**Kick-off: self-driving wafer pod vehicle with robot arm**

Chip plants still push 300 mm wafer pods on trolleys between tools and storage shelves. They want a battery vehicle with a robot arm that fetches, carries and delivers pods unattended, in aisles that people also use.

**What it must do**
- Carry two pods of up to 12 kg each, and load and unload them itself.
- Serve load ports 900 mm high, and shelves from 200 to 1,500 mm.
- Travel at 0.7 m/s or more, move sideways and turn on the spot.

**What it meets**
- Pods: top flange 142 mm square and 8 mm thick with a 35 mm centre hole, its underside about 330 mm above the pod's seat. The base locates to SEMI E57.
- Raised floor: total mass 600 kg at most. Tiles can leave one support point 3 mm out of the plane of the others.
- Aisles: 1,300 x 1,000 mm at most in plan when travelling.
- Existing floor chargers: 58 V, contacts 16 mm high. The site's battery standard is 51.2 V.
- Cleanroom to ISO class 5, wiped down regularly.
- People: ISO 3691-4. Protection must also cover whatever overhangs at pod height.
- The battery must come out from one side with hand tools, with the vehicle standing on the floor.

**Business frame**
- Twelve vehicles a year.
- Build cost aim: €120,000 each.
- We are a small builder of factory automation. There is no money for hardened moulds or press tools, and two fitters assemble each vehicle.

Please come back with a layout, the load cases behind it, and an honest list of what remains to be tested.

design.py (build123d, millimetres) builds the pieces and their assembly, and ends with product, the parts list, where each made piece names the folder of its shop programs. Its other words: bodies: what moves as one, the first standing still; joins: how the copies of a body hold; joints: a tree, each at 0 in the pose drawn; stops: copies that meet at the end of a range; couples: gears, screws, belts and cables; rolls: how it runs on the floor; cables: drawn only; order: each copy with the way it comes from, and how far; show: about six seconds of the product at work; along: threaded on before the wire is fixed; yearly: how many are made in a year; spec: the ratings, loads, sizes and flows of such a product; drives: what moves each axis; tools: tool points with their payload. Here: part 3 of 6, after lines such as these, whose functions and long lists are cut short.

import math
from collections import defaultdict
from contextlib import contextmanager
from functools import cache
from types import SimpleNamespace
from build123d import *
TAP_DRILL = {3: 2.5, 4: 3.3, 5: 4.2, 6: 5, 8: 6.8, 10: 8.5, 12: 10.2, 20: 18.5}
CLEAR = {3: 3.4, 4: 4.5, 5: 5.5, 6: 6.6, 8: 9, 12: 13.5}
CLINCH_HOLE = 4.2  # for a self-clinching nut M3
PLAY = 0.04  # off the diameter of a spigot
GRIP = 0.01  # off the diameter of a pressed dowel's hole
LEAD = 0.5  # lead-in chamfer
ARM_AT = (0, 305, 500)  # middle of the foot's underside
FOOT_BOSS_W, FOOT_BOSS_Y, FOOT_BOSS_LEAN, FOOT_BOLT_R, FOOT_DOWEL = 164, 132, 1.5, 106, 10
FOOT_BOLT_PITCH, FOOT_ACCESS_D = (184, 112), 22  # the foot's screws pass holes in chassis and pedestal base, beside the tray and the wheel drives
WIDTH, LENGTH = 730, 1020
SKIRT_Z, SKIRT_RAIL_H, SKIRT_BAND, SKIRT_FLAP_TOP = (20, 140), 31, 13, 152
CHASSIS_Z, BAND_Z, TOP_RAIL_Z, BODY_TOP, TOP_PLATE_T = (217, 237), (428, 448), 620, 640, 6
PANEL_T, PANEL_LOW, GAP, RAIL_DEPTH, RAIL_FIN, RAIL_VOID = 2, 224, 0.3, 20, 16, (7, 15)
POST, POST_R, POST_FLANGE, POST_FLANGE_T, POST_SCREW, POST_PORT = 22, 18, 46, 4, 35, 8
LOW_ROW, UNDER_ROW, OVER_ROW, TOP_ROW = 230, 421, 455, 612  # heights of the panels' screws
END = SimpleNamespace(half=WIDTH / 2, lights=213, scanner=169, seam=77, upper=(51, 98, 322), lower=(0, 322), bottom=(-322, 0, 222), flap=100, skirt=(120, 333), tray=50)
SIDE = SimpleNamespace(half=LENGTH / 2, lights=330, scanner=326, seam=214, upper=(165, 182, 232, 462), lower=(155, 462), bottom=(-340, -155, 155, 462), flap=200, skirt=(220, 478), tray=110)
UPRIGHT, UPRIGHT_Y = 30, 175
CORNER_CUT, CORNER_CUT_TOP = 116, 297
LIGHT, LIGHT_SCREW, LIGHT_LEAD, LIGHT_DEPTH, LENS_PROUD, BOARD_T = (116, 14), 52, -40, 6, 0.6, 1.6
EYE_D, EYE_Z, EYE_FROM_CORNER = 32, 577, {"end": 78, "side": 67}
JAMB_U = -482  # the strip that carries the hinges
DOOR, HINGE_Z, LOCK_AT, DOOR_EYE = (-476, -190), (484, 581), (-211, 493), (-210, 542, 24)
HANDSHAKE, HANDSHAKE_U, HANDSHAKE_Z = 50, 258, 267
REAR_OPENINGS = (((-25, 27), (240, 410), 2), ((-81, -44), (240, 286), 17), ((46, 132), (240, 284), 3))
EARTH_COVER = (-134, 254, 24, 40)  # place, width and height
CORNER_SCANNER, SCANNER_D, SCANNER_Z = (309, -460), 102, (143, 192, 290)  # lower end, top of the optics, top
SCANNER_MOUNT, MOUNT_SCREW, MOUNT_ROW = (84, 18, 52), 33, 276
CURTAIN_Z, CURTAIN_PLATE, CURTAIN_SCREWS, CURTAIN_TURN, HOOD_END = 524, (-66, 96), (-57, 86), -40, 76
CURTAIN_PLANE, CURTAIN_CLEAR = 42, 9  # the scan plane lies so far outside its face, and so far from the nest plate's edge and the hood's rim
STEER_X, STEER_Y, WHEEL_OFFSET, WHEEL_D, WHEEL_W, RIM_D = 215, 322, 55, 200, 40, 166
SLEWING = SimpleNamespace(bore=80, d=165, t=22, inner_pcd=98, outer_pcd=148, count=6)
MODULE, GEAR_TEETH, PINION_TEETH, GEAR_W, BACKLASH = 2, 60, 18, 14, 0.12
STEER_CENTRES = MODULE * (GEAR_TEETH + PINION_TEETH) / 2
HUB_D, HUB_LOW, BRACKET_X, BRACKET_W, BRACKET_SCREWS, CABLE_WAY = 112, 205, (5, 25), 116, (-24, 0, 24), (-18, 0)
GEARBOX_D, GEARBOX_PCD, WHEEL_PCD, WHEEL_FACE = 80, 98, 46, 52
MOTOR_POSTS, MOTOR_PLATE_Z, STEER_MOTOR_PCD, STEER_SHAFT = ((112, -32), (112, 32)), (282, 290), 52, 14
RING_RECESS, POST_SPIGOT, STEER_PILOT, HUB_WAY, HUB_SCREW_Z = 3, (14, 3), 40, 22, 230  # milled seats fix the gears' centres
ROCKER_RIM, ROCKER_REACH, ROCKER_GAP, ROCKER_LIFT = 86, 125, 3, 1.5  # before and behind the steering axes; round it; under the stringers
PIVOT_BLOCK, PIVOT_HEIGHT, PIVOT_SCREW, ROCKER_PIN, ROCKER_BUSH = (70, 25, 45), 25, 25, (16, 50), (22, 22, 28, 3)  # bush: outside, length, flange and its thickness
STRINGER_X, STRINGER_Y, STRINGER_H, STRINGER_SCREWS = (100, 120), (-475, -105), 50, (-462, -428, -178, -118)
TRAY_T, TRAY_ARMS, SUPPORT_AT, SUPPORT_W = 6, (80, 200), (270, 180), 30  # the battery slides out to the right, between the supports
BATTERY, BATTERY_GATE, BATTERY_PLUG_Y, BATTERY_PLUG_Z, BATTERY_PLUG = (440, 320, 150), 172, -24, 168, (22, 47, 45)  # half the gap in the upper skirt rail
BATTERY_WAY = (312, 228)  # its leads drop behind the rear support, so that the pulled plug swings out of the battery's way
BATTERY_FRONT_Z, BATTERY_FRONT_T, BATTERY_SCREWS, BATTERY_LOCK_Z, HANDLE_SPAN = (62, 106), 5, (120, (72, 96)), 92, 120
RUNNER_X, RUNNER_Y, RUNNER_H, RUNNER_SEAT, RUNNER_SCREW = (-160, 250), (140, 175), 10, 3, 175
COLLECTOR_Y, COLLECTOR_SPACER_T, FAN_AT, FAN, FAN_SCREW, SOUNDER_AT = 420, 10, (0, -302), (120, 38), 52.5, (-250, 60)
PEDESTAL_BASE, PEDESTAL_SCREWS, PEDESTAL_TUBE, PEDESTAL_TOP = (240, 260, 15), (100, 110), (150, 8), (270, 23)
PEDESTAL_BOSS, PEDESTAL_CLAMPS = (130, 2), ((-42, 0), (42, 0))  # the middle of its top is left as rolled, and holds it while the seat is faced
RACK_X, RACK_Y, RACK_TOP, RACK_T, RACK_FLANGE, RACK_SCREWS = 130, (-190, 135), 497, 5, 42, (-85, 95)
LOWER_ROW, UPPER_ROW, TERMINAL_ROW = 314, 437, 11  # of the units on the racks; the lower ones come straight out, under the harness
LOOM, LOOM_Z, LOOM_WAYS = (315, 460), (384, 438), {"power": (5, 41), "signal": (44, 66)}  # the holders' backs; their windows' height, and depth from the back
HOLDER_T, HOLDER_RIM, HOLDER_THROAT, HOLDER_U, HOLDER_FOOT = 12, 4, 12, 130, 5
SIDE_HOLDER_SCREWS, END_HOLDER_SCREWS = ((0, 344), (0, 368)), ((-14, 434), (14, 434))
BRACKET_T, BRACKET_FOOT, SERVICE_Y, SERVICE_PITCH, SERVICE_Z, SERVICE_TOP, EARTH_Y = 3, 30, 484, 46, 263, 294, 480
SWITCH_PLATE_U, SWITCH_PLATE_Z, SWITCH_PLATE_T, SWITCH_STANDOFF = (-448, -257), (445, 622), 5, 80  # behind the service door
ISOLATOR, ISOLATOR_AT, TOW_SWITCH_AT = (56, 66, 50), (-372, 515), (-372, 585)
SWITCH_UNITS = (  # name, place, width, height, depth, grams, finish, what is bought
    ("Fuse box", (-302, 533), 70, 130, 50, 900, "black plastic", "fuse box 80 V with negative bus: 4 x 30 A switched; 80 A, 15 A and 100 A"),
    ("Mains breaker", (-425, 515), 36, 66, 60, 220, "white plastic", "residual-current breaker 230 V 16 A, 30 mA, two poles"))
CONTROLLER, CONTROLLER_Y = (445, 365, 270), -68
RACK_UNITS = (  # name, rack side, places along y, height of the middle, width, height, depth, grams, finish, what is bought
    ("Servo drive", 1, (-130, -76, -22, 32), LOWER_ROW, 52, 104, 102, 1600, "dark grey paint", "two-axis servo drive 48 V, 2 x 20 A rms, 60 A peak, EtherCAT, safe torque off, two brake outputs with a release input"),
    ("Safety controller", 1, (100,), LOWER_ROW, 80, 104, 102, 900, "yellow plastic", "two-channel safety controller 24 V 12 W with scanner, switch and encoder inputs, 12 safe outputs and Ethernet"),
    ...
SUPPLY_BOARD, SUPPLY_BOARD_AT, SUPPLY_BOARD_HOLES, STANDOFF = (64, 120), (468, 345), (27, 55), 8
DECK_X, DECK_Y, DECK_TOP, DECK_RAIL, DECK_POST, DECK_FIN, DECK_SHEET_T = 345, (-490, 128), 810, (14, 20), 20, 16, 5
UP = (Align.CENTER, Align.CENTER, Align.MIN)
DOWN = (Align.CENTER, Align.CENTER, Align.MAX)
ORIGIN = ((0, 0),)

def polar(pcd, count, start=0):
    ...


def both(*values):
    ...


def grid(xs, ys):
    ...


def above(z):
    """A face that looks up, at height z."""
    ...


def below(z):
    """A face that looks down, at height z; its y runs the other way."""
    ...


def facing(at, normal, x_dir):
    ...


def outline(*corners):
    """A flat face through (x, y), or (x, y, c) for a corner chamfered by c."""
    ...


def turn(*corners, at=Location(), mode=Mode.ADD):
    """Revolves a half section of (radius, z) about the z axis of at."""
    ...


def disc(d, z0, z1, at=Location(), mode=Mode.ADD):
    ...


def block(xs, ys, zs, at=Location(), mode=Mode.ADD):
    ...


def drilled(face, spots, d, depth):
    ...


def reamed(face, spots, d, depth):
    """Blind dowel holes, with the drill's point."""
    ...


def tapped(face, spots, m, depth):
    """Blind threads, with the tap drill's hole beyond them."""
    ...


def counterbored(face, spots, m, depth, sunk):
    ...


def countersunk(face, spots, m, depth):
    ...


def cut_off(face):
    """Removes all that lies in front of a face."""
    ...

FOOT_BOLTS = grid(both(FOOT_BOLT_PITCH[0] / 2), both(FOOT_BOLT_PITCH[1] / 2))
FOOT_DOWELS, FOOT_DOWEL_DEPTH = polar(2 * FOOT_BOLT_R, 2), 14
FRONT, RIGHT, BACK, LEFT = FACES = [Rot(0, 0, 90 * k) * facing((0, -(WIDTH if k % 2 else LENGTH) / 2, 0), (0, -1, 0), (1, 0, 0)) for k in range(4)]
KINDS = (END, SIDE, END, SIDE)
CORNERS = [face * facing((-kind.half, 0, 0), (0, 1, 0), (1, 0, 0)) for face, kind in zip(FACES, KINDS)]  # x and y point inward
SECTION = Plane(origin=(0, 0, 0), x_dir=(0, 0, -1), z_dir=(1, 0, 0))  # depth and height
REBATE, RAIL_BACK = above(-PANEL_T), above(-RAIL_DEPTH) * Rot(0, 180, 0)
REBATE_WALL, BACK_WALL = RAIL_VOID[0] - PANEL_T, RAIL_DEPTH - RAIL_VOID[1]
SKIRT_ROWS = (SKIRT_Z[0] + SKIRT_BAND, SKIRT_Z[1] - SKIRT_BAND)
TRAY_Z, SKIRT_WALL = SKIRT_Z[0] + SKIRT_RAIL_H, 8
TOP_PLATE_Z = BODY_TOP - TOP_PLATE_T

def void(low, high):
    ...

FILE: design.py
def skirt_rail(kind):
    low, band = SKIRT_Z[0], SKIRT_ROWS[0]
    with BuildPart() as rail:
        with BuildSketch(SECTION):
            Polygon((0, low), (RAIL_DEPTH, low), (RAIL_DEPTH, TRAY_Z), (PANEL_T, TRAY_Z), (PANEL_T, band), (0, band), align=None)
            void(low + 3, TRAY_Z - SKIRT_WALL)
        extrude(amount=kind.half - POST, both=True)
        drilled(REBATE, grid(both(*kind.skirt), [band + 7]), 4, REBATE_WALL)
        drilled(above(0), grid(both(kind.flap - 12), [low + 7]), 4, RAIL_VOID[0])
        drilled(RAIL_BACK, grid(both(kind.half - POST_SCREW), [band]), 5, BACK_WALL)
        drilled(facing((0, TRAY_Z, -sum(RAIL_VOID) / 2), (0, 1, 0), (1, 0, 0)), grid(both(kind.tray), [0]), 5, SKIRT_WALL)
    return rail.part


def make_end_skirt_rail():
    return skirt_rail(END)


def make_side_skirt_rail():
    return skirt_rail(SIDE)


def make_short_skirt_rail(side):
    """What is left of the upper rail on each side of the battery's way out; the flap bridges the gap."""
    with BuildPart() as rail:
        add(skirt_rail(SIDE))
        cut_off(facing((side * BATTERY_GATE, 0, 0), (-side, 0, 0), (0, 0, 1)))
    return rail.part


def post_screw_faces():
    """The inner faces of a post's two flanges, each with x up and y along the flange."""
    inner = RAIL_DEPTH + POST_FLANGE_T
    return facing((POST_SCREW, inner, 0), (0, 1, 0), (0, 0, 1)), facing((inner, POST_SCREW, 0), (1, 0, 0), (0, 0, 1))


def post(low, high, rows, flange_from=None):
    inner = RAIL_DEPTH + POST_FLANGE_T
    with BuildPart() as bar:
        with BuildSketch(Plane.XY.offset(low)) as section:
            Polygon((0, 0), (POST, 0), (POST, RAIL_DEPTH), (POST_FLANGE, RAIL_DEPTH), (POST_FLANGE, inner), (inner + 2, inner), (inner, inner + 2), (inner, POST_FLANGE),
                    (RAIL_DEPTH, POST_FLANGE), (RAIL_DEPTH, POST), (0, POST), align=None)
            fillet(section.vertices().sort_by_distance((0, 0))[0], POST_R)
            with Locations((13, 13)):
                Circle(POST_PORT / 2, mode=Mode.SUBTRACT)
        extrude(amount=high - low)
        if flange_from:  # the flanges stand on the chassis
            block((POST, 60), (0, 60), (low, flange_from), mode=Mode.SUBTRACT)
            block((0, 60), (POST, 60), (low, flange_from), mode=Mode.SUBTRACT)
        for face in post_screw_faces():
            drilled(face, grid(rows, [0]), CLEAR[5], POST_FLANGE_T)
    return bar.part


def make_long_post():
    return post(CHASSIS_Z[0], TOP_RAIL_Z, (OVER_ROW, TOP_ROW), CHASSIS_Z[1])


def make_short_post():
    return post(CORNER_CUT_TOP, TOP_RAIL_Z, (OVER_ROW, TOP_ROW))


def make_skirt_post():
    return post(*SKIRT_Z, SKIRT_ROWS)


def make_corner_cap():
    with BuildPart() as cap:
        block((0, POST), (0, POST), (0, BODY_TOP - TOP_RAIL_Z))
        fillet(cap.edges().sort_by_distance((0, 0, BODY_TOP - TOP_RAIL_Z))[:3], POST_R)
        disc(POST_PORT - 0.2, -10, 0, Pos(13, 13))
    return cap.part


def make_skirt_cap():
    with BuildPart() as cap:
        block((0, POST), (0, POST), (0, 3))
        fillet(cap.edges().filter_by(Axis.Z).sort_by_distance((0, 0, 0))[0], POST_R)
        chamfer(cap.edges().group_by(Axis.Z)[-1], 1)
        disc(POST_PORT - 0.2, -10, 0, Pos(13, 13))
    return cap.part


def make_upright():
    with BuildPart() as bar:
        with BuildSketch(Plane.XY.offset(CHASSIS_Z[1])):
            RectangleRounded(UPRIGHT, UPRIGHT, 2)
            Circle(TAP_DRILL[6] / 2, mode=Mode.SUBTRACT)
            for side in (1, -1):  # T-slots for cable ties
                with Locations((0, side * 9)):
                    Rectangle(16, 6, mode=Mode.SUBTRACT)
                with Locations((0, side * 13.5)):
                    Rectangle(8, 4, mode=Mode.SUBTRACT)
        extrude(amount=TOP_PLATE_Z - CHASSIS_Z[1])
        drilled(above(TOP_PLATE_Z), ORIGIN, 6, 14)
        drilled(below(CHASSIS_Z[1]), ORIGIN, 6, 18)
        drilled(facing((UPRIGHT / 2, 0, 0), (1, 0, 0), (0, 0, 1)), grid((OVER_ROW, TOP_ROW), [0]), CLEAR[5], UPRIGHT)
        tapped(facing((UPRIGHT / 2, 0, 0), (1, 0, 0), (0, 1, 0)), SIDE_HOLDER_SCREWS, 5, 8)
    return bar.part


def window(us, zs, r=0.0, mode=Mode.SUBTRACT):
    with Locations((sum(us) / 2, sum(zs) / 2)):
        RectangleRounded(us[1] - us[0], zs[1] - zs[0], r, mode=mode) if r else Rectangle(us[1] - us[0], zs[1] - zs[0], mode=mode)


def pierce(spots, d):
    with Locations(*spots):
        Circle(d / 2, mode=Mode.SUBTRACT)


def blank(us, zs):
    window((us[0] + GAP, us[1] - GAP), (zs[0] + GAP, zs[1] - GAP), 1, Mode.ADD)


PANEL_PLANE = Plane.XY.offset(-PANEL_T)
UPPER_Z, UPPER_ROWS = (BAND_Z[1], TOP_RAIL_Z), (OVER_ROW, TOP_ROW)
END_PANEL_SCREWS = grid((-END.upper[2], END.upper[0]), UPPER_ROWS)
RIGHT_PANEL_SCREWS = grid((-SIDE.upper[0], SIDE.upper[1]), UPPER_ROWS)
LEFT_PANEL_SCREWS = RIGHT_PANEL_SCREWS + grid([-SIDE.upper[3]], UPPER_ROWS)


def plain_panel(us, zs, screws):
    with BuildPart() as panel:
        with BuildSketch(PANEL_PLANE):
            blank(us, zs)
            pierce(screws, CLEAR[4])
        extrude(amount=PANEL_T)
    return panel.part


def make_end_upper_panel():
    return plain_panel((POST - END.half, END.seam), UPPER_Z, END_PANEL_SCREWS)


def make_right_upper_panel():
    return plain_panel((DOOR[1], SIDE.seam), UPPER_Z, RIGHT_PANEL_SCREWS)


def make_left_upper_panel():
    return plain_panel((POST - SIDE.half, SIDE.seam), UPPER_Z, LEFT_PANEL_SCREWS)


def scanner_panel_screws(kind):
    return grid(kind.upper[-2:], UPPER_ROWS)


def eye_spot(kind):
    return kind.half - EYE_FROM_CORNER["end" if kind is END else "side"], EYE_Z


def scanner_panel(kind):
    with BuildPart() as panel:
        with BuildSketch(PANEL_PLANE):
            blank((kind.seam, kind.half - POST), UPPER_Z)
            pierce(scanner_panel_screws(kind), CLEAR[4])
            pierce([eye_spot(kind)], EYE_D - 3.5)
            pierce([(kind.scanner, CURTAIN_Z)], 114)
            with Locations((kind.scanner, CURTAIN_Z)):
                Polygon((-48, -80), (90, -80), (90, 35), (18, 53), (-48, 0), align=None, mode=Mode.SUBTRACT)
        extrude(amount=PANEL_T)
    return panel.part


def make_end_scanner_panel():
    return scanner_panel(END)


def make_side_scanner_panel():
    return scanner_panel(SIDE)


def lower_panel_screws(kind):
    return grid(both(*kind.lower), [UNDER_ROW]) + grid(kind.bottom, [LOW_ROW])


def handshake_screws(u):
    return [(u - 21, HANDSHAKE_Z + 21), (u + 21, HANDSHAKE_Z + 21)]


EARTH_SCREWS = grid([EARTH_COVER[0]], (EARTH_COVER[1] - 11, EARTH_COVER[1] + 13))


def lower_panel(kind, rear=False):
    with BuildPart() as panel:
        with BuildSketch(PANEL_PLANE):
            blank((POST - kind.half, kind.half - POST), (PANEL_LOW, BAND_Z[0]))
            pierce(lower_panel_screws(kind), CLEAR[4])
            corner = sorted((1 if kind is END else -1) * (kind.half + u) for u in (-CORNER_CUT, 100))
            window(corner, (100, CORNER_CUT_TOP), 58)
            for us, zs, r in REAR_OPENINGS * rear:
                window(us, zs, r)
            for u in both(HANDSHAKE_U) * (kind is SIDE):
                window((u - 20, u + 20), (HANDSHAKE_Z - 22, HANDSHAKE_Z + 15), 2)
                pierce(handshake_screws(u), CLINCH_HOLE)
            if rear:
                pierce(EARTH_SCREWS, CLINCH_HOLE)
                pierce([(EARTH_COVER[0], EARTH_COVER[1] + 1)], 13)
        extrude(amount=PANEL_T)
    return panel.part


def make_front_lower_panel():
    return lower_panel(END)


def make_rear_lower_panel():
    return lower_panel(END, rear=True)


def make_side_lower_panel():
    return lower_panel(SIDE)


def make_earth_cover():
    u, z, w, h = EARTH_COVER
    with BuildPart() as cover:
        with BuildSketch():
            window((u - w / 2, u + w / 2), (z - h / 2, z + h / 2), 2, Mode.ADD)
            pierce(EARTH_SCREWS, CLEAR[3])
        extrude(amount=PANEL_T)
    return cover.part


def skirt_screws(kind):
    return grid(kind.skirt, (SKIRT_ROWS[0] + 7, SKIRT_ROWS[1] - 7))


def flap_screws(kind):
    return grid(both(kind.flap - 12), (SKIRT_Z[0] + 7, SKIRT_Z[1] - 7))


def make_end_skirt_panel():
    return plain_panel((END.flap, END.half - POST), SKIRT_ROWS, skirt_screws(END))


def make_side_skirt_panel():
    return plain_panel((SIDE.flap, SIDE.half - POST), SKIRT_ROWS, skirt_screws(SIDE))


def make_end_skirt_flap():
    return plain_panel(both(END.flap + 4), (SKIRT_Z[0], SKIRT_FLAP_TOP), flap_screws(END))


def make_side_skirt_flap():
    return plain_panel(both(SIDE.flap + 4), (SKIRT_Z[0], SKIRT_FLAP_TOP), flap_screws(SIDE))


def make_light_board():
    with BuildPart() as board:
        with BuildSketch():
            RectangleRounded(*LIGHT, 3)
            pierce(grid(both(LIGHT_SCREW), [0]), 3.2)
        extrude(amount=BOARD_T)
    return board.part


LENS_SUNK = 2


def make_diffuser():
    high = LIGHT_DEPTH - BOARD_T + LENS_PROUD
    with BuildPart() as lens:
        with BuildSketch():
            RectangleRounded(*LIGHT, 3)
        extrude(amount=high)
        with BuildSketch():
            RectangleRounded(2 * LIGHT_SCREW - 11, LIGHT[1] - 3, 2.5)
        extrude(amount=high - 2, mode=Mode.SUBTRACT)
        counterbored(above(high), grid(both(LIGHT_SCREW), [0]), 3, high, LENS_SUNK)
    return lens.part


def make_eye(d):
    """A black window in a panel."""
    with BuildPart() as plug:
        turn((0, -7), (d / 2 - 1.85, -7, 1), (d / 2 - 1.85, 0), (d / 2, 0), (d / 2, 1.2, 0.6), (0, 1.2))
    return plug.part


def make_handshake():
    with BuildPart() as unit:
        with BuildSketch():
            RectangleRounded(HANDSHAKE, HANDSHAKE + 2, 2)
        extrude(amount=2)
        with BuildSketch(), Locations((0, -3.5)):
            RectangleRounded(39, 36, 2)
        extrude(amount=-18)
        block((-16, 16), (-20, 12), (1.5, 2), mode=Mode.SUBTRACT)
        drilled(above(2), [(u, z - HANDSHAKE_Z) for u, z in handshake_screws(0)], CLEAR[3], 2)
    return unit.part


# ---------------------------------------------------------------- service door
HINGE_OUT, HINGE_SCREW, CAM_STUB, CAM_Z = 5, (-7, 10), (10, 6), -PANEL_T - 0.05
JAMB_HINGE_SCREWS, DOOR_HINGE_SCREWS = ([(DOOR[0] + du, z + dz) for z in HINGE_Z for dz in both(9)] for du in HINGE_SCREW)
LOCK_SCREWS = grid([0], both(19))


def make_door():
    with BuildPart() as door:
        with BuildSketch(PANEL_PLANE):
            blank((DOOR[0] + 0.5, DOOR[1] - 0.5), (UPPER_Z[0] + 0.5, UPPER_Z[1] - 0.5))
            pierce(DOOR_HINGE_SCREWS, CLINCH_HOLE)
            pierce([LOCK_AT], 19)
            pierce([DOOR_EYE[:2]], DOOR_EYE[2] - 3.5)
        extrude(amount=PANEL_T)
        countersunk(Pos(*LOCK_AT) * below(-PANEL_T), LOCK_SCREWS, 3, PANEL_T)
    return door.part


JAMB_SCREWS = grid([JAMB_U], UPPER_ROWS)


def make_door_jamb():
    with BuildPart() as jamb:
        with BuildSketch(PANEL_PLANE):
            blank((POST - SIDE.half, DOOR[0]), UPPER_Z)
            pierce(JAMB_HINGE_SCREWS, CLINCH_HOLE)
            pierce(JAMB_SCREWS, CLEAR[4])
        extrude(amount=PANEL_T)
    return jamb.part


def make_hinge_leaf(fixed):
    """Drawn from the panel's face; the pin lies along y."""
    pin = facing((0, 0, HINGE_OUT), (0, 1, 0), (1, 0, 0))
    with BuildPart() as leaf:
        block((-11.5, -0.5) if fixed else (0.5, 16), (-15, 15), (0, 3))
        for span in ((-15, -5.2), (5.2, 15)) if fixed else ((-5, 5),):
            disc(7, *span, pin)
        for span in ((-5.2, 5.2),) if fixed else ((-15, -5), (5, 15)):
            disc(7.6, *span, pin, Mode.SUBTRACT)
        disc(3 if fixed else 3.1, -15, 15, pin, Mode.ADD if fixed else Mode.SUBTRACT)
        countersunk(above(3), grid([HINGE_SCREW[not fixed]], both(9)), 3, 3)
    return leaf.part


def make_lock_body():
    with BuildPart() as lock:
        with BuildSketch():
            RectangleRounded(32, 50, 4)
        extrude(amount=3)
        turn((6.1, -PANEL_T), (9.4, -PANEL_T), (9.4, 3), (11, 3), (11, 6, 1), (6.1, 6))
        drilled(above(6), ORIGIN, 12.2, 10)
        drilled(above(3), LOCK_SCREWS, 3, 3)
    return lock.part


def make_lock_barrel():
    with BuildPart() as barrel:
        turn((0, CAM_Z), (6, CAM_Z), (6, 6.2), (8.5, 6.2), (8.5, 8, LEAD), (0, 8))
        with BuildSketch(Plane.XY.offset(CAM_Z)):
            Circle(CAM_STUB[0] / 2)
            Rectangle(*CAM_STUB, mode=Mode.INTERSECT)
        extrude(amount=-1.8)
        drilled(below(CAM_Z - 1.8), ORIGIN, 4, 6)
        block((-4, 4), (-0.8, 0.8), (5, 8), mode=Mode.SUBTRACT)
    return barrel.part


def make_lock_cam():
    with BuildPart() as cam:
        with BuildSketch(Plane.XY.offset(CAM_Z - PANEL_T)):
            with Locations((12, 0)):
                SlotOverall(40, 16)
            RectangleRounded(CAM_STUB[0] + GAP, CAM_STUB[1] + GAP, 1, mode=Mode.SUBTRACT)
        extrude(amount=PANEL_T)
    return cam.part


# ================================================================ scanners
SCANNER_R = SCANNER_D / 2
SCANNER_PLACES = [Rot(0, 0, angle) * Pos(*CORNER_SCANNER) * Rot(0, 0, 45) for angle in (0, 180)]  # they look toward -y
MOUNT_FEET = grid(both(MOUNT_SCREW), [SCANNER_R + SCANNER_MOUNT[1] / 2])
MOUNT_BACK = facing((0, SCANNER_R + SCANNER_MOUNT[1], MOUNT_ROW), (0, 1, 0), (1, 0, 0))
CURTAIN_DEPTH = RAIL_DEPTH + 4
CURTAIN_HOLES, HOOD_HOLES = polar(102, 2, 90 + CURTAIN_TURN), grid([63], both(10))
AIMING_SCREWS = grid([66], (-4, -52))


def make_scanner_body():
    with BuildPart() as body:
        with BuildSketch(Plane.XY.offset(SCANNER_Z[1])) as plan:
            Circle(SCANNER_R)
            Rectangle(SCANNER_D, SCANNER_R, align=(Align.CENTER, Align.MIN))
            fillet([v for v in plan.vertices() if v.Y > 1 and abs(v.X) > 1], 8)
        extrude(amount=SCANNER_Z[2] - SCANNER_Z[1])
        chamfer(body.edges().group_by(Axis.Z)[0], 4)
        block((-16, 16), (-60, 2.5 - SCANNER_R), (SCANNER_Z[1] + 22, SCANNER_Z[1] + 46), mode=Mode.SUBTRACT)  # display
        for x, z in grid(both(0, 10), (SCANNER_Z[1] + 28, SCANNER_Z[1] + 40)):  # its lamps
            disc(6, 0, 1, facing((x, 2.5 - SCANNER_R, z), (0, -1, 0), (1, 0, 0)))
        with BuildSketch(Plane.XY.offset(SCANNER_Z[1] + 17)):  # the seam of its housing
            Circle(SCANNER_R + 1)
            Circle(SCANNER_R - 0.6, mode=Mode.SUBTRACT)
            Rectangle(2 * SCANNER_D, SCANNER_D, align=(Align.CENTER, Align.MIN), mode=Mode.SUBTRACT)
        extrude(amount=1, mode=Mode.SUBTRACT)
        block((-5, 5), (-60, 2 - SCANNER_R), (SCANNER_Z[1], SCANNER_Z[1] + 16), mode=Mode.SUBTRACT)
        drilled(MOUNT_BACK * above(-SCANNER_MOUNT[1]), grid(both(20), [0]), 5, 9)
    return body.part


def make_scanner_window():
    with BuildPart() as optics:
        turn((0, SCANNER_Z[0]), (46, SCANNER_Z[0], 3), (46, SCANNER_Z[0] + 16), (44, SCANNER_Z[0] + 17), (35, SCANNER_Z[1]), (0, SCANNER_Z[1]))
    return optics.part


def make_scanner_mount():
    w, t, h = SCANNER_MOUNT
    with BuildPart() as mount:
        block((-w / 2, w / 2), (SCANNER_R, SCANNER_R + t), (CHASSIS_Z[1], CHASSIS_Z[1] + h))
        drilled(above(CHASSIS_Z[1] + h), MOUNT_FEET, CLEAR[6], h)
        drilled(MOUNT_BACK, grid(both(20), [0]), CLEAR[5], t)
    return mount.part


def make_curtain_scanner():
    """Drawn from the back of its plate, with the optics toward +z."""
    rim = CURTAIN_DEPTH + CURTAIN_PLANE + CURTAIN_CLEAR  # the window ends at the hood's rim
    with BuildPart() as scanner:
        turn((0, -62), (SCANNER_R, -62, 4), (SCANNER_R, 0), (40, 0), (40, rim - 34, 2), (33, rim - 32), (41, rim), (43, rim + 1), (43, rim + 11, 2), (0, rim + 11))
        with Locations(*CURTAIN_HOLES):
            Cylinder(5.5, 14, align=DOWN)
        drilled(above(0), CURTAIN_HOLES, 4, 8)
    return scanner.part


def make_curtain_plate():
    with BuildPart() as plate:
        with BuildSketch():
            window(CURTAIN_PLATE, (OVER_ROW - CURTAIN_Z - 12, TOP_ROW - CURTAIN_Z + 8), 4, Mode.ADD)
            pierce(ORIGIN, 87)
            pierce(grid(CURTAIN_SCREWS, [z - CURTAIN_Z for z in UPPER_ROWS]), CLEAR[5])
            pierce([(Rot(0, 0, CURTAIN_TURN) * Pos(*spot)).position for spot in HOOD_HOLES], CLEAR[4])
            pierce(CURTAIN_HOLES, CLEAR[4])
            pierce(AIMING_SCREWS, 5)
        extrude(amount=CURTAIN_DEPTH - RAIL_DEPTH)
    return plate.part


def make_scanner_hood():
    """A guard over the optics, on a stay that stands in the scanner's blind quarter, toward +x."""
    top, rim = HOOD_END + RAIL_DEPTH, RAIL_DEPTH + CURTAIN_PLANE + CURTAIN_CLEAR
    with BuildPart() as hood:
        turn((44, rim), (47, rim, 1), (47, top - 12), (SCANNER_R, top - 9), (SCANNER_R, top, 1.5), (20, top, 1), (20, top - 6), (0, top - 6), (0, top - 12), (44, top - 12))
        for z, near, far, half in ((0, 56, 70, 18), (RAIL_DEPTH + 1, 56, 70, 18), (RAIL_DEPTH + 5, 48, 80, 29), (top - 14, 34, 50, 24)):
            with BuildSketch(Plane.XY.offset(z)):
                window((near, far), (-half, half), 4, Mode.ADD)
        loft(ruled=True)
        disc(88, 0, top - 12, mode=Mode.SUBTRACT)
        drilled(below(0), HOOD_HOLES, 3.2, 12)
    return hood.part


# ================================================================ wheel units but for the wheels
# Drawn from the floor under the steering axis, with the wheel toward +x.
UNITS = [(sx * STEER_X, sy * STEER_Y) for sx, sy in ((1, -1), (1, 1), (-1, 1), (-1, -1))]
UNIT_BASES = [Pos(x, y) * Rot(0, 0, -math.copysign(90, y)) for x, y in UNITS]  # the steering motor stands toward +x
FRONT_BASES, REAR_BASES = UNIT_BASES[::3], UNIT_BASES[1:3]
RING_Z, RING_WAY = CHASSIS_Z[1] - RING_RECESS, 127
SLEWING_TOP = RING_Z + SLEWING.t
GEAR_Z, HUB_TOP = SLEWING_TOP + 2, RING_Z + 5
AXLE = facing((0, 0, WHEEL_D / 2), (1, 0, 0), (0, 1, 0))
SLEWING_SCREWS, GEAR_SCREWS = polar(SLEWING.outer_pcd, SLEWING.count, 30), polar(SLEWING.inner_pcd, SLEWING.count)
HUB_SCREWS = grid([sum(BRACKET_X) / 2], BRACKET_SCREWS)
RIM = (WHEEL_OFFSET - WHEEL_W / 2, WHEEL_OFFSET + WHEEL_W / 2)


def make_slewing_outer():
    with BuildPart() as ring:
        turn((62.5, RING_Z, LEAD), (SLEWING.d / 2, RING_Z, LEAD), (SLEWING.d / 2, SLEWING_TOP, 1), (62.5, SLEWING_TOP, LEAD))
        drilled(above(SLEWING_TOP), SLEWING_SCREWS, CLEAR[6], SLEWING.t)
    return ring.part


def make_slewing_inner():
    with BuildPart() as ring:
        turn((SLEWING.bore / 2, RING_Z, 1), (61.7, RING_Z, LEAD), (61.7, SLEWING_TOP, LEAD), (SLEWING.bore / 2, SLEWING_TOP, 1))
        drilled(above(SLEWING_TOP), GEAR_SCREWS, CLEAR[6], SLEWING.t)
    return ring.part


def make_steering_hub():
    spigot, top = (SLEWING.bore - PLAY) / 2, HUB_TOP
    with BuildPart() as hub:
        turn((0, HUB_LOW), (HUB_D / 2, HUB_LOW, 1), (HUB_D / 2, RING_Z, LEAD), (spigot, RING_Z), (spigot, top, LEAD), (0, top))
        tapped(above(RING_Z), GEAR_SCREWS, 6, 15)
        counterbored(above(top), HUB_SCREWS, 8, top - HUB_LOW, top - HUB_SCREW_Z)
        drilled(above(top), [CABLE_WAY], HUB_WAY, top - HUB_LOW)
    return hub.part


def involute_wheel(teeth):
    """The outline of a spur gear with a tooth on +x."""
    pitch_r, pressure = MODULE * teeth / 2, math.radians(20)
    base, tip, root = pitch_r * math.cos(pressure), pitch_r + MODULE, pitch_r - 1.25 * MODULE
    roll = lambda r: math.tan(math.acos(base / r)) - math.acos(base / r)
    half = lambda r: (math.pi * MODULE / 2 - BACKLASH) / (2 * pitch_r) + roll(pitch_r) - roll(max(r, base))
    point = lambda r, a: (r * math.cos(a), r * math.sin(a))
    start, edges = max(base, root), []
    for k in range(teeth):
        middle, step = 2 * math.pi * k / teeth, 2 * math.pi / teeth
        flanks = [[point(r, middle + side * half(r)) for r in (start, (start + tip) / 2, tip)] for side in (-1, 1)]
        feet = [point(root, middle + half(root)), point(root, middle + step - half(root))]
        edges += [Edge.make_three_point_arc(*flank) for flank in flanks] + [Edge.make_line(flanks[0][2], flanks[1][2]), Edge.make_line(*feet)]
        if root < base:
            edges += [Edge.make_line(flanks[1][0], feet[0]), Edge.make_line(feet[1], point(start, middle + step - half(start)))]
    return Face(Wire(edges))


def steering_gear_blank():
    spigot = (SLEWING.bore - PLAY) / 2
    turn((34, SLEWING_TOP - 4), (spigot, SLEWING_TOP - 4, LEAD), (spigot, SLEWING_TOP), (HUB_D / 2, SLEWING_TOP), (HUB_D / 2, GEAR_Z), (MODULE * (GEAR_TEETH / 2 + 1), GEAR_Z),
         (MODULE * (GEAR_TEETH / 2 + 1), GEAR_Z + GEAR_W), (34, GEAR_Z + GEAR_W, 1))


def make_steering_gear():
    with BuildPart() as gear:
        steering_gear_blank()
        extrude(above(SLEWING_TOP - 5) * involute_wheel(GEAR_TEETH), amount=GEAR_W + 8, dir=(0, 0, 1), mode=Mode.INTERSECT)
        counterbored(above(GEAR_Z + GEAR_W), GEAR_SCREWS, 6, GEAR_W + 2, 6.5)
    return gear.part


def make_steering_pinion():
    with BuildPart() as pinion:
        extrude(above(GEAR_Z) * involute_wheel(PINION_TEETH), amount=GEAR_W, dir=(0, 0, 1))
        drilled(above(GEAR_Z + GEAR_W), ORIGIN, STEER_SHAFT + PLAY, GEAR_W)
        block((0, STEER_SHAFT / 2 + 2.3), (-2.5, 2.5), (GEAR_Z, GEAR_Z + GEAR_W), mode=Mode.SUBTRACT)
    return pinion.part


def make_steering_motor():
    low = MOTOR_PLATE_Z[1]
    with BuildPart() as motor:
        turn((7.3, low - 3), (STEER_PILOT / 2, low - 3, LEAD), (STEER_PILOT / 2, low), (31, low, 1), (31, low + 62, 1), (0, low + 62), (0, low + 20), (7.3, low + 20))
        with BuildSketch(Plane.XY.offset(low + 62)):
            RectangleRounded(60, 60, 8)
        extrude(amount=96)
        turn((0, low + 158), (26, low + 158), (26, low + 176, 3), (0, low + 176))
        drilled(below(low), polar(STEER_MOTOR_PCD, 4, 45), 5, 10)
    return motor.part


def make_steering_shaft():
    with BuildPart() as shaft:
        turn((0, GEAR_Z), (STEER_SHAFT / 2, GEAR_Z, LEAD), (STEER_SHAFT / 2, MOTOR_PLATE_Z[1] + 19.7), (0, MOTOR_PLATE_Z[1] + 19.7))
        block((0, STEER_SHAFT / 2 + 2), (-2.45, 2.45), (GEAR_Z + 1, GEAR_Z + GEAR_W))  # its key
    return shaft.part


def make_motor_plate():
    with BuildPart() as plate:
        with BuildSketch(Plane.XY.offset(MOTOR_PLATE_Z[0])):
            window((STEER_CENTRES - 32, MOTOR_POSTS[0][0] + 13), (-45, 45), 10, Mode.ADD)
            pierce([(STEER_CENTRES, 0)], STEER_PILOT + PLAY)
            pierce(MOTOR_POSTS, CLEAR[8])
        extrude(amount=MOTOR_PLATE_Z[1] - MOTOR_PLATE_Z[0])
        drilled(Pos(STEER_CENTRES, 0) * below(MOTOR_PLATE_Z[0]), polar(STEER_MOTOR_PCD, 4, 45), CLEAR[5], 8)
        drilled(below(MOTOR_PLATE_Z[0]), MOTOR_POSTS, POST_SPIGOT[0] + PLAY, POST_SPIGOT[1] + 0.5)
    return plate.part


def make_motor_post():
    bore, spigot, long, low, high = CLEAR[8] / 2, POST_SPIGOT[0] / 2, POST_SPIGOT[1], CHASSIS_Z[1], MOTOR_PLATE_Z[0]
    with BuildPart() as spacer:
        turn((bore, low - long), (spigot, low - long, LEAD), (spigot, low), (11, low, LEAD), (11, high, LEAD), (spigot, high), (spigot, high + long, LEAD), (bore, high + long))
    return spacer.part


def make_wheel_bracket():
    half, top = BRACKET_W / 2, HUB_LOW - WHEEL_D / 2
    with BuildPart() as bracket:
        with BuildSketch(Plane(AXLE).offset(BRACKET_X[0])):
            Circle(half)
            Polygon((-half, 0), (half, 0), (46, top), (-46, top), align=None)
        extrude(amount=BRACKET_X[1] - BRACKET_X[0])
        bore = (GEARBOX_D + PLAY) / 2
        turn((0, BRACKET_X[0]), (bore, BRACKET_X[0]), (bore, BRACKET_X[1] - LEAD), (bore + LEAD, BRACKET_X[1]), (0, BRACKET_X[1]), at=AXLE, mode=Mode.SUBTRACT)
        drilled(AXLE * above(BRACKET_X[1]), polar(GEARBOX_PCD, 4, 45), 6, BRACKET_X[1] - BRACKET_X[0])
        tapped(above(HUB_LOW), HUB_SCREWS, 8, 18)
    return bracket.part


def make_wheel_drive():
    """Servo motor with brake, encoder and planetary gearbox; drawn along its axle."""
    face = BRACKET_X[1]
    with BuildPart() as drive:
        turn((0, -118), (28, -118, 3), (28, -98), (35, -98, 2), (35, -30), (GEARBOX_D / 2, -30, 1), (GEARBOX_D / 2, face), (56, face), (56, face + 7, 1), (38, face + 7), (38, WHEEL_FACE - 5, 1),
             (32.4, WHEEL_FACE - 5), (32.4, face + 5), (0, face + 5))
        drilled(above(face + 7), polar(GEARBOX_PCD, 4, 45), CLEAR[6], 7)
    return drive.part


def make_wheel_drive_output():
    with BuildPart() as flange:
        turn((0, BRACKET_X[1] + 5.3), (32, BRACKET_X[1] + 5.3), (32, WHEEL_FACE, LEAD), (14, WHEEL_FACE), (14, WHEEL_FACE + 4, LEAD), (0, WHEEL_FACE + 4))
        drilled(above(WHEEL_FACE), polar(WHEEL_PCD, 5), 6, 14)
    return flange.part


def make_wheel_hub():
    rim, web = (RIM_D - PLAY) / 2, WHEEL_FACE + 12
    with BuildPart() as hub:
        turn((14 + PLAY / 2, WHEEL_FACE, LEAD), (70, WHEEL_FACE), (72, RIM[0], 1), (rim, RIM[0], 1), (rim, RIM[1], 1), (72, RIM[1], 1), (62, web), (14 + PLAY / 2, web, LEAD))
        counterbored(above(web), polar(WHEEL_PCD, 5), 6, 12, 4)
    return hub.part


def make_tyre():
    with BuildPart() as tyre:
        turn((RIM_D / 2, RIM[0]), (WHEEL_D / 2, RIM[0], 3), (WHEEL_D / 2, RIM[1], 3), (RIM_D / 2, RIM[1]))
    return tyre.part


# ================================================================ chassis and what it carries
SUPPORTS = grid(both(SUPPORT_AT[0]), both(SUPPORT_AT[1]))
UPRIGHTS = grid(both(WIDTH / 2 - RAIL_DEPTH - UPRIGHT / 2), both(UPRIGHT_Y))
BATTERY_END, BATTERY_Z = SUPPORT_AT[0] + SUPPORT_W / 2, TRAY_Z + TRAY_T + RUNNER_SEAT
BATTERY_FACE = facing((BATTERY_END, 0, 0), (1, 0, 0), (0, 1, 0))  # x along the vehicle, y up
BATTERY_HOLES, BATTERY_LOCKS = grid(both(BATTERY_SCREWS[0]), BATTERY_SCREWS[1]), grid(both(SUPPORT_AT[1]), [BATTERY_LOCK_Z])
HANDLE_FACE, HANDLE_SCREWS = BATTERY_FACE * Pos(0, sum(BATTERY_FRONT_Z) / 2), grid(both(HANDLE_SPAN / 2), [0])
BATTERY_SOCKET = facing((BATTERY_END + BATTERY_PLUG[0] / 2, BATTERY_PLUG_Y, BATTERY_PLUG_Z), (0, 1, 0), (1, 0, 0))
RUNNER_GUIDE = BATTERY[1] / 2 + 0.5
RUNNERS = [Pos(sum(RUNNER_X) / 2, 0, TRAY_Z + TRAY_T) * Rot(0, 0, angle) for angle in (0, 180)]
RUNNER_SCREWS = grid(both(0, RUNNER_SCREW), [(RUNNER_GUIDE + RUNNER_Y[1]) / 2])
ROCKER_Y = (-STEER_Y - ROCKER_RIM, -STEER_Y + ROCKER_REACH)
ROCKER_SWING = round(math.degrees(math.asin(ROCKER_LIFT / STRINGER_X[1])), 2)
LUGS = [Pos(0, y, CHASSIS_Z[1]) * Rot(0, 0, angle) * Pos(0, -PIVOT_BLOCK[1] / 2) for y, angle in zip(ROCKER_Y, (180, 0))]  # each looks outward along its y
PILLOWS = [lug * Pos(0, PIVOT_BLOCK[1] + ROCKER_BUSH[3] + 0.1) for lug in LUGS]
PIVOT_SCREWS, PIVOT_BORE = grid(both(PIVOT_SCREW), [0]), facing((0, PIVOT_BLOCK[1] / 2, PIVOT_HEIGHT), (0, 1, 0), (1, 0, 0))

STRINGERS = [Pos(x, 0, CHASSIS_Z[1]) for x in both(sum(STRINGER_X) / 2)]
SWITCH_FACE = RIGHT * above(-RAIL_DEPTH - SWITCH_STANDOFF)
SWITCH_STANDOFFS = grid([-SIDE.scanner - u for u in CURTAIN_SCREWS], UPPER_ROWS)
TRAY_SCREWS = grid(both(END.tray), both(LENGTH / 2 - sum(RAIL_VOID) / 2)) + grid(both(WIDTH / 2 - sum(RAIL_VOID) / 2), both(SIDE.tray))
COLLECTOR_SCREWS = grid(both(40), [COLLECTOR_Y])
PEDESTAL = Pos(*ARM_AT[:2])
PEDESTAL_FEET = grid(*map(both, PEDESTAL_SCREWS))
FAN_SCREWS = grid(both(FAN_SCREW), both(FAN_SCREW))
RACK_FEET, RACK_HEADS = grid([RACK_X + RACK_FLANGE - 12], RACK_SCREWS), grid([RACK_X + RACK_T - RACK_FLANGE + 12], RACK_SCREWS)
BOARD_FACE = facing((0, *SUPPLY_BOARD_AT), (0, 1, 0), (-1, 0, 0))
BOARD_SCREWS, BOARD_FEET = grid(*map(both, SUPPLY_BOARD_HOLES)), grid(both(20), [SUPPLY_BOARD_AT[0] - 18])
CHASSIS_WAYS, WAY_D = (BATTERY_WAY, (-167, 462)), 44  # for the leads of battery and collector
SERVICE_PLACES = {count: facing((-sum(us) / 2, SERVICE_Y, SERVICE_Z), (0, 1, 0), (-1, 0, 0)) for count, (us, _, _) in enumerate(REAR_OPENINGS[1:], 1)}
EARTH_POINT = (-EARTH_COVER[0], EARTH_Y)


def service_sockets(count):
    return [((k - (count - 1) / 2) * SERVICE_PITCH, 0) for k in range(count)]


def service_feet(count):
    return grid([SERVICE_PLACES[count].position.X + dx for dx in both(count * SERVICE_PITCH / 2 - 6)], [SERVICE_Y - BRACKET_FOOT + 8])


def placed(place, spots):
    return [tuple((place * Pos(*spot)).position)[:2] for spot in spots]


def make_tray():
    with BuildPart() as tray:
        with BuildSketch(Plane.XY.offset(TRAY_Z)) as plan:
            Rectangle(2 * TRAY_ARMS[0], LENGTH - 6)
            Rectangle(WIDTH - 6, 2 * TRAY_ARMS[1])
            fillet(plan.vertices(), 6)
            pierce(SUPPORTS, CLEAR[8])
            pierce(COLLECTOR_SCREWS, CLEAR[6])
            pierce([spot for runner in RUNNERS for spot in placed(runner, RUNNER_SCREWS)], 4)
            pierce([(0, COLLECTOR_Y)], 30)
            pierce(UPRIGHTS, 12)  # a driver passes to the uprights' screws
        extrude(amount=TRAY_T)
        countersunk(above(TRAY_Z + TRAY_T), TRAY_SCREWS, 5, TRAY_T)
    return tray.part


def make_support():
    with BuildPart() as bar:
        block(both(SUPPORT_W / 2), both(SUPPORT_W / 2), (TRAY_Z + TRAY_T, CHASSIS_Z[0]))
        tapped(facing((SUPPORT_W / 2, 0, BATTERY_LOCK_Z), (1, 0, 0), (0, 1, 0)), ORIGIN, 8, 18)
        tapped(above(CHASSIS_Z[0]), ORIGIN, 8, 18)
        tapped(below(TRAY_Z + TRAY_T), ORIGIN, 8, 18)
    return bar.part


def make_battery():
    (w, d, h), (plug_t, plug_w, _) = BATTERY, BATTERY_PLUG
    with BuildPart() as battery:
        with BuildSketch(Plane.XY.offset(BATTERY_Z)), Locations((BATTERY_END - w / 2, 0)):
            RectangleRounded(w, d, 8)
        extrude(amount=h)
        block(both(plug_t / 2), both(plug_w / 2), (-26, 0), BATTERY_SOCKET)
        block(both(plug_t / 2 - 3), both(plug_w / 2 - 3), (-15, 0), BATTERY_SOCKET, Mode.SUBTRACT)
        drilled(BATTERY_FACE, BATTERY_HOLES, 6, 14)
    return battery.part


def make_battery_plug():
    t, w, h = BATTERY_PLUG
    with BuildPart() as plug:
        block((0.5 - t / 2, t / 2), both(w / 2), (0, h))
        block(both(t / 2 - 3 + GRIP), both(w / 2 - 3), (-14, 0))
    return plug.part


def make_battery_front():
    """Holds the battery to two supports, like a drawer's front."""
    with BuildPart() as plate:
        with BuildSketch():
            window(both(SUPPORT_AT[1] + SUPPORT_W / 2), BATTERY_FRONT_Z, 4, Mode.ADD)
            pierce(BATTERY_HOLES, CLEAR[6])
            pierce(BATTERY_LOCKS, CLEAR[8])
        extrude(amount=BATTERY_FRONT_T)
        countersunk(Pos(0, sum(BATTERY_FRONT_Z) / 2) * below(0), HANDLE_SCREWS, 6, BATTERY_FRONT_T)
    return plate.part


def make_battery_handle():
    with BuildPart() as bow:
        with BuildLine(Plane.XZ):
            FilletPolyline((-HANDLE_SPAN / 2, 0), (-HANDLE_SPAN / 2, 40), (HANDLE_SPAN / 2, 40), (HANDLE_SPAN / 2, 0), radius=18)
        with BuildSketch(), Locations((-HANDLE_SPAN / 2, 0)):
            Circle(6)
        sweep()
        drilled(below(0), HANDLE_SCREWS, 6, 14)
    return bow.part


def make_runner():
    half = (RUNNER_X[1] - RUNNER_X[0]) / 2
    with BuildPart() as runner:
        block(both(half), RUNNER_Y, (0, RUNNER_H))
        block(both(half), (RUNNER_Y[0], RUNNER_GUIDE), (RUNNER_SEAT, RUNNER_H), mode=Mode.SUBTRACT)
        countersunk(above(RUNNER_H), RUNNER_SCREWS, 4, RUNNER_H)
    return runner.part


def make_collector_spacer():
    """Sets the shoes 9 below the skirt: a floor contact 16 high passes under the skirt, and presses them in by 5."""
    with BuildPart() as spacer:
        with BuildSketch():
            RectangleRounded(110, 80, 4)
            pierce(ORIGIN, 30)
        extrude(amount=-COLLECTOR_SPACER_T)
        drilled(above(0), [(x, 0) for x, _ in COLLECTOR_SCREWS], CLEAR[6], COLLECTOR_SPACER_T)
    return spacer.part


def make_collector():
    with BuildPart() as collector:
        block((-65, 65), (-40, 40), (-20, 0))
        with BuildSketch(Plane.XY.offset(-20)):  # two shoes and the pilot between them, with ramps all round
            Rectangle(34, 76)
            with Locations(*grid(both(43), [0])):
                Rectangle(44, 76)
        extrude(amount=-10, taper=55)
        drilled(above(0), grid(both(40), [0]), 6, 12)
    return collector.part


def rocker_outline(grow):
    x, front, rear = STEER_X + ROCKER_RIM + grow, ROCKER_Y[0] - grow, ROCKER_Y[1] + grow
    face = outline((-x, front), (x, front), (x, rear), (-x, rear))
    face = face.fillet_2d(ROCKER_RIM + grow, [v for v in face.vertices() if v.Y < front + 1])
    return face.fillet_2d(20 + grow, [v for v in face.vertices() if v.Y > rear - 1])


def unit_seats(bases):
    """Where wheel units stand on a plate."""
    top, thick = above(CHASSIS_Z[1]), CHASSIS_Z[1] - CHASSIS_Z[0]
    for base in bases:
        seat = (SLEWING.d + PLAY) / 2
        turn((0, CHASSIS_Z[0]), (RING_WAY / 2, CHASSIS_Z[0]), (RING_WAY / 2, RING_Z), (seat, RING_Z), (seat, CHASSIS_Z[1] - LEAD), (seat + LEAD, CHASSIS_Z[1]), (0, CHASSIS_Z[1]), at=base, mode=Mode.SUBTRACT)
        drilled(top, placed(base, SLEWING_SCREWS), 6, thick)
        drilled(top, placed(base, MOTOR_POSTS), 8, thick)
        drilled(top, placed(base, MOTOR_POSTS), POST_SPIGOT[0] + PLAY, POST_SPIGOT[1] + 0.5)


def make_rocker():
    top, thick = above(CHASSIS_Z[1]), CHASSIS_Z[1] - CHASSIS_Z[0]
    with BuildPart() as beam:
        with BuildSketch(Plane.XY.offset(CHASSIS_Z[0])):
            add(rocker_outline(0))
            pierce([FAN_AT], FAN[0] - 6)
        extrude(amount=thick)
        unit_seats(FRONT_BASES)
        drilled(top, [spot for lug in LUGS for spot in placed(lug, PIVOT_SCREWS)], 8, thick)
        tapped(top, placed(Pos(*FAN_AT), FAN_SCREWS), 4, 9)
    return beam.part


def make_pivot_block(bore):
    with BuildPart() as lug:
        Box(*PIVOT_BLOCK, align=UP)
        drilled(PIVOT_BORE, ORIGIN, bore - GRIP, PIVOT_BLOCK[1])
        drilled(above(PIVOT_BLOCK[2]), PIVOT_SCREWS, CLEAR[8], PIVOT_BLOCK[2])
    return lug.part


def make_rocker_bush():
    d, length, flange, t = ROCKER_BUSH
    bore = (ROCKER_PIN[0] + PLAY) / 2
    with BuildPart() as bush:
        turn((bore, t - length, 0.3), (d / 2, t - length, LEAD), (d / 2, 0), (flange / 2, 0), (flange / 2, t), (bore, t, LEAD))
    return bush.part


def make_stringer():
    """Ties the chassis together over the rocker, and is its stop."""
    with BuildPart() as bar:
        with BuildSketch(Plane.YZ):
            window(STRINGER_Y, (0, STRINGER_H), 3, Mode.ADD)
            window((ROCKER_Y[0] - ROCKER_GAP, ROCKER_Y[1] + ROCKER_GAP), (-5, ROCKER_LIFT), 1)
        extrude(amount=(STRINGER_X[1] - STRINGER_X[0]) / 2, both=True)
        drilled(above(STRINGER_H), grid([0], STRINGER_SCREWS), CLEAR[8], STRINGER_H)
    return bar.part


@cache
def make_chassis():
    top, thick = above(CHASSIS_Z[1]), CHASSIS_Z[1] - CHASSIS_Z[0]
    with BuildPart() as chassis:
        with BuildSketch(Plane.XY.offset(CHASSIS_Z[0])):
            Rectangle(WIDTH - 2 * PANEL_T, LENGTH - 2 * PANEL_T)
            with Locations(*CORNERS[::2]):
                Rectangle(2 * POST + 1, 2 * POST + 1, mode=Mode.SUBTRACT)
            with Locations(*SCANNER_PLACES):
                Polygon((-SCANNER_R - 2, SCANNER_R + 1), (-SCANNER_R - 2, 0), (-SCANNER_R - 42, -40), (0, -140), (SCANNER_R + 42, -40), (SCANNER_R + 2, 0), (SCANNER_R + 2, SCANNER_R + 1),
                        align=None, mode=Mode.SUBTRACT)
            add(rocker_outline(ROCKER_GAP), mode=Mode.SUBTRACT)
            pierce(CHASSIS_WAYS, WAY_D)
            pierce(placed(PEDESTAL, FOOT_BOLTS), FOOT_ACCESS_D)
        extrude(amount=thick)
        drilled(top, SUPPORTS, CLEAR[8], thick)
        drilled(top, UPRIGHTS, CLEAR[6], thick)
        unit_seats(REAR_BASES)
        drilled(top, [spot for pillow in PILLOWS for spot in placed(pillow, PIVOT_SCREWS)] + grid(both(sum(STRINGER_X) / 2), STRINGER_SCREWS), 8, thick)
        drilled(top, [SOUNDER_AT], 20, thick)
        for place in SCANNER_PLACES:
            tapped(top, placed(place, MOUNT_FEET), 6, 14)
        drilled(top, placed(PEDESTAL, PEDESTAL_FEET), 12, thick)
        tapped(top, [(side * x, y) for side in (1, -1) for x, y in RACK_FEET] + BOARD_FEET + service_feet(1) + service_feet(2) + [EARTH_POINT], 6, 13)
        for face, kind in zip(FACES, KINDS):
            tapped(face * REBATE, grid(kind.bottom, [LOW_ROW]), 4, 8)
    return chassis.part


def make_pedestal_base():
    w, d, t = PEDESTAL_BASE
    with BuildPart() as base:
        with BuildSketch(Plane.XY.offset(CHASSIS_Z[1])):
            RectangleRounded(w, d, 15)
            pierce(PEDESTAL_FEET, CLEAR[12])
            pierce(FOOT_BOLTS, FOOT_ACCESS_D)
            pierce(ORIGIN, 60)
        extrude(amount=t)
    return base.part


def make_pedestal_tube():
    w, wall = PEDESTAL_TUBE
    with BuildPart() as tube:
        with BuildSketch(Plane.XY.offset(CHASSIS_Z[1] + PEDESTAL_BASE[2])):
            RectangleRounded(w, w, 2 * wall)
            RectangleRounded(w - 2 * wall, w - 2 * wall, wall, mode=Mode.SUBTRACT)
        extrude(amount=ARM_AT[2] - PEDESTAL_TOP[1] - CHASSIS_Z[1] - PEDESTAL_BASE[2])
    return tube.part


def make_pedestal_top():
    d, t = PEDESTAL_TOP
    with BuildPart() as plate:
        turn((25, -t), (d / 2, -t), (d / 2, 0), (PEDESTAL_BOSS[0] / 2, 0), (PEDESTAL_BOSS[0] / 2, PEDESTAL_BOSS[1]), (25, PEDESTAL_BOSS[1]))
        drilled(above(PEDESTAL_BOSS[1]), PEDESTAL_CLAMPS, CLEAR[6], t + PEDESTAL_BOSS[1])
        drilled(above(0), FOOT_BOLTS, CLEAR[12], t)
        reamed(above(0), FOOT_DOWELS, FOOT_DOWEL - GRIP, 14)
    return plate.part


def rack_face(side):
    return facing((side * (RACK_X + RACK_T), 0, 0), (side, 0, 0), (0, side, 0))


def rack_screws(side, y, z, h):
    return [(side * y, z - h / 2 - 6), (side * y, z + h / 2 + 6)]


def rack(side):
    low, web, t = CHASSIS_Z[1], RACK_X, RACK_T
    with BuildPart() as plate:
        with BuildSketch(Plane.XZ.offset(-RACK_Y[1])) as section:
            corners = ((web, low), (web + RACK_FLANGE, low), (web + RACK_FLANGE, low + t), (web + t, low + t), (web + t, RACK_TOP), (web + t - RACK_FLANGE, RACK_TOP),
                       (web + t - RACK_FLANGE, RACK_TOP - t), (web, RACK_TOP - t))
            add(outline(*[(side * x, z) for x, z in corners]))
            for k, r in ((0, 2 * t), (3, t), (4, 2 * t), (7, t)):
                fillet(section.vertices().sort_by_distance((side * corners[k][0], corners[k][1]))[0], r)
        extrude(amount=RACK_Y[1] - RACK_Y[0], dir=(0, -1, 0))
        drilled(above(low + t), [(side * x, y) for x, y in RACK_FEET], CLEAR[6], t)
        drilled(above(RACK_TOP), [(side * x, y) for x, y in RACK_HEADS], CLEAR[8], t)
        drilled(rack_face(side), [spot for _, at, ys, z, _, h, *_ in RACK_UNITS if at == side for y in ys for spot in rack_screws(side, y, z, h)], 5, t)
    return plate.part


def make_right_rack():
    return rack(1)


def make_left_rack():
    return rack(-1)


def make_rack_unit(w, h, depth):
    """A case on a back plate, with cooling ribs between two rows of terminals."""
    with BuildPart() as unit:
        block((-w / 2, w / 2), (-h / 2, h / 2), (0, depth - 8))
        block((-9, 9), (-h / 2 - 12, h / 2 + 12), (0, 2))
        with Locations(*grid([0], both(h / 2 - TERMINAL_ROW))), Locations((0, 0, depth - 8)):
            Box(w - 6, 14, 8, align=UP)
        with Locations((0, 0, depth - 8)), GridLocations(8, 1, int(w / 8) - 1, 1):
            Box(3, h - 44, 4, mode=Mode.SUBTRACT)
        drilled(above(2), grid([0], both(h / 2 + 6)), CLEAR[5], 2)
    return unit.part


def make_harness_holder(stand_off, fixings):
    """Drawn from the face that it is screwed to. The cables are laid in through a throat over each window, and tied to its lower bar."""
    (low, high), us, zs = LOOM_Z, [u for u, _ in fixings], [z for _, z in fixings]
    with BuildPart() as holder:
        with BuildSketch(Plane(origin=(0, 0, stand_off), x_dir=(0, 0, 1), z_dir=(-1, 0, 0))):
            window((0, LOOM_WAYS["signal"][1] + HOLDER_RIM), (low - HOLDER_RIM, high + HOLDER_RIM), 2, Mode.ADD)
            if stand_off:
                window((-stand_off, 4), (high - 20, high + HOLDER_RIM), mode=Mode.ADD)
            for near, far in LOOM_WAYS.values():
                window((near, far), LOOM_Z, 3)
                window(((near + far - HOLDER_THROAT) / 2, (near + far + HOLDER_THROAT) / 2), (high - 1, high + HOLDER_RIM + 1))
        extrude(amount=HOLDER_T / 2, both=True)
        block((min(us) - 8, max(us) + 8), (min(*zs, high - 12) - 8, high + HOLDER_RIM), (0, HOLDER_FOOT))
        drilled(above(HOLDER_FOOT), fixings, CLEAR[5], HOLDER_FOOT)
    return holder.part


def unit_screws(at, h):
    return grid([at[0]], [at[1] + dz for dz in both(h / 2 + 6)])


def make_switch_plate():
    with BuildPart() as plate:
        with BuildSketch():
            window(SWITCH_PLATE_U, SWITCH_PLATE_Z, 5, Mode.ADD)
            pierce(SWITCH_STANDOFFS, CLEAR[5])
            pierce([TOW_SWITCH_AT], 20.5)
            pierce(unit_screws(ISOLATOR_AT, ISOLATOR[1]) + [spot for _, at, _, h, *_ in SWITCH_UNITS for spot in unit_screws(at, h)], 5)
        extrude(amount=-SWITCH_PLATE_T)
    return plate.part


def make_isolator():
    w, h, depth = ISOLATOR
    with BuildPart() as case:
        block(both(w / 2), both(h / 2), (0, depth))
        block(both(9), both(h / 2 + 12), (0, 2))
        drilled(above(2), unit_screws((0, 0), h), CLEAR[5], 2)
        drilled(above(depth), ORIGIN, 12.2, 15)
        disc(15.2, depth - 15, depth - 11.6, mode=Mode.SUBTRACT)  # keeps the spindle's collar
    return case.part


def make_isolator_handle():
    depth = ISOLATOR[2]
    with BuildPart() as handle:
        turn((0, depth - 14.8), (7.5, depth - 14.8), (7.5, depth - 11.8), (6, depth - 11.8), (6, depth + 0.2), (20, depth + 0.2), (20, depth + 6, 1), (0, depth + 6))
        with BuildSketch(Plane.XY.offset(depth + 6)):
            SlotOverall(48, 12, rotation=90)
        extrude(amount=16)
    return handle.part


def make_tow_switch():
    with BuildPart() as switch:
        turn((0, -40), (8, -40), (8, -18), (10, -18), (10, 0), (14, 0), (14, 10, 1), (0, 10))
        block(both(1), both(9), (10, 32))
    return switch.part


def make_arm_controller():
    w, d, h = CONTROLLER
    with BuildPart() as cabinet:
        block((-w / 2, w / 2), (-d / 2, d / 2), (0, h))
        with Locations((0, -d / 2, h / 2)), GridLocations(24, 1, 16, 1):
            Box(10, 6, h - 80, mode=Mode.SUBTRACT)
        drilled(below(0), [(side * x, CONTROLLER_Y - y) for side in (1, -1) for x, y in RACK_HEADS], 8, 14)
    return cabinet.part


def make_fan():
    size, high = FAN
    with BuildPart() as fan:
        with BuildSketch():
            RectangleRounded(size, size, 6)
        extrude(amount=high)
        turn((22, 0), (size / 2 - 3, 0), (size / 2 - 3, high - 6), (22, high - 6), mode=Mode.SUBTRACT)
        with Locations((0, 0, high)), GridLocations(10, 1, 9, 1):
            Box(6, 72, 14, mode=Mode.SUBTRACT)
        drilled(above(high), FAN_SCREWS, CLEAR[4], high)
    return fan.part


def angle_bracket(x, y, width, high, feet):
    """It stands on the chassis, with its face toward the rear."""
    low, t = CHASSIS_Z[1], BRACKET_T
    with BuildSketch(Plane.YZ.offset(x)) as section:
        Polygon((y - BRACKET_FOOT, low), (y, low), (y, high), (y - t, high), (y - t, low + t), (y - BRACKET_FOOT, low + t), align=None)
        fillet(section.vertices().sort_by_distance((y, low))[0], 2 * t)
        fillet(section.vertices().sort_by_distance((y - t, low + t))[0], t)
    extrude(section.sketch, amount=width / 2, both=True)
    drilled(above(low + t), feet, CLEAR[6], t)


def make_board_bracket():
    with BuildPart() as bracket:
        angle_bracket(0, SUPPLY_BOARD_AT[0], SUPPLY_BOARD[0] + 4, SUPPLY_BOARD_AT[1] + SUPPLY_BOARD[1] / 2 + 2, BOARD_FEET)
        drilled(BOARD_FACE, BOARD_SCREWS, 3, BRACKET_T)
    return bracket.part


def make_service_bracket(count):
    """Closes an opening in the rear panel, and carries the sockets that it gives access to."""
    with BuildPart() as bracket:
        angle_bracket(SERVICE_PLACES[count].position.X, SERVICE_Y, count * SERVICE_PITCH + 4, SERVICE_TOP, service_feet(count))
        drilled(SERVICE_PLACES[count], service_sockets(count), 20.5, BRACKET_T)
    return bracket.part


def make_standoff(m, flats, length, stud_length):
    with BuildPart() as standoff:
        with BuildSketch():
            RegularPolygon(flats / 2, 6, major_radius=False)
        extrude(amount=length)
        disc(m, -stud_length, 0)
        drilled(above(length), ORIGIN, m, 2 * m)
    return standoff.part


def make_supply_board():
    with BuildPart() as board:
        with BuildSketch():
            RectangleRounded(*SUPPLY_BOARD, 3)
            pierce(BOARD_SCREWS, 3.2)
        extrude(amount=BOARD_T)
    return board.part


# ================================================================ top plate, deck and nests
DECK_MIDDLE = sum(DECK_Y) / 2
DECK_HALVES = (DECK_X, (DECK_Y[1] - DECK_Y[0]) / 2) * 2  # of each face
DECK_FACES = [Pos(0, DECK_MIDDLE) * Rot(0, 0, 90 * k) * facing((0, -DECK_HALVES[k - 1], 0), (0, -1, 0), (1, 0, 0)) for k in range(4)]
DECK_CORNERS = [face * facing((-half, 0, 0), (0, 1, 0), (1, 0, 0)) for face, half in zip(DECK_FACES, DECK_HALVES)]
DECK_RAIL_Z, DECK_SHEET_Z = DECK_TOP - DECK_RAIL[1], DECK_TOP - DECK_SHEET_T
DECK_ROWS, DECK_SCREW, DECK_PORT = (BODY_TOP + 14, DECK_RAIL_Z - 9), DECK_POST + 9, (10, 10)
DECK_SHEET_SCREWS = [placed(face, [(u, 0, -9)])[0] for face, half in zip(DECK_FACES, DECK_HALVES) for u in both(half - 60)]
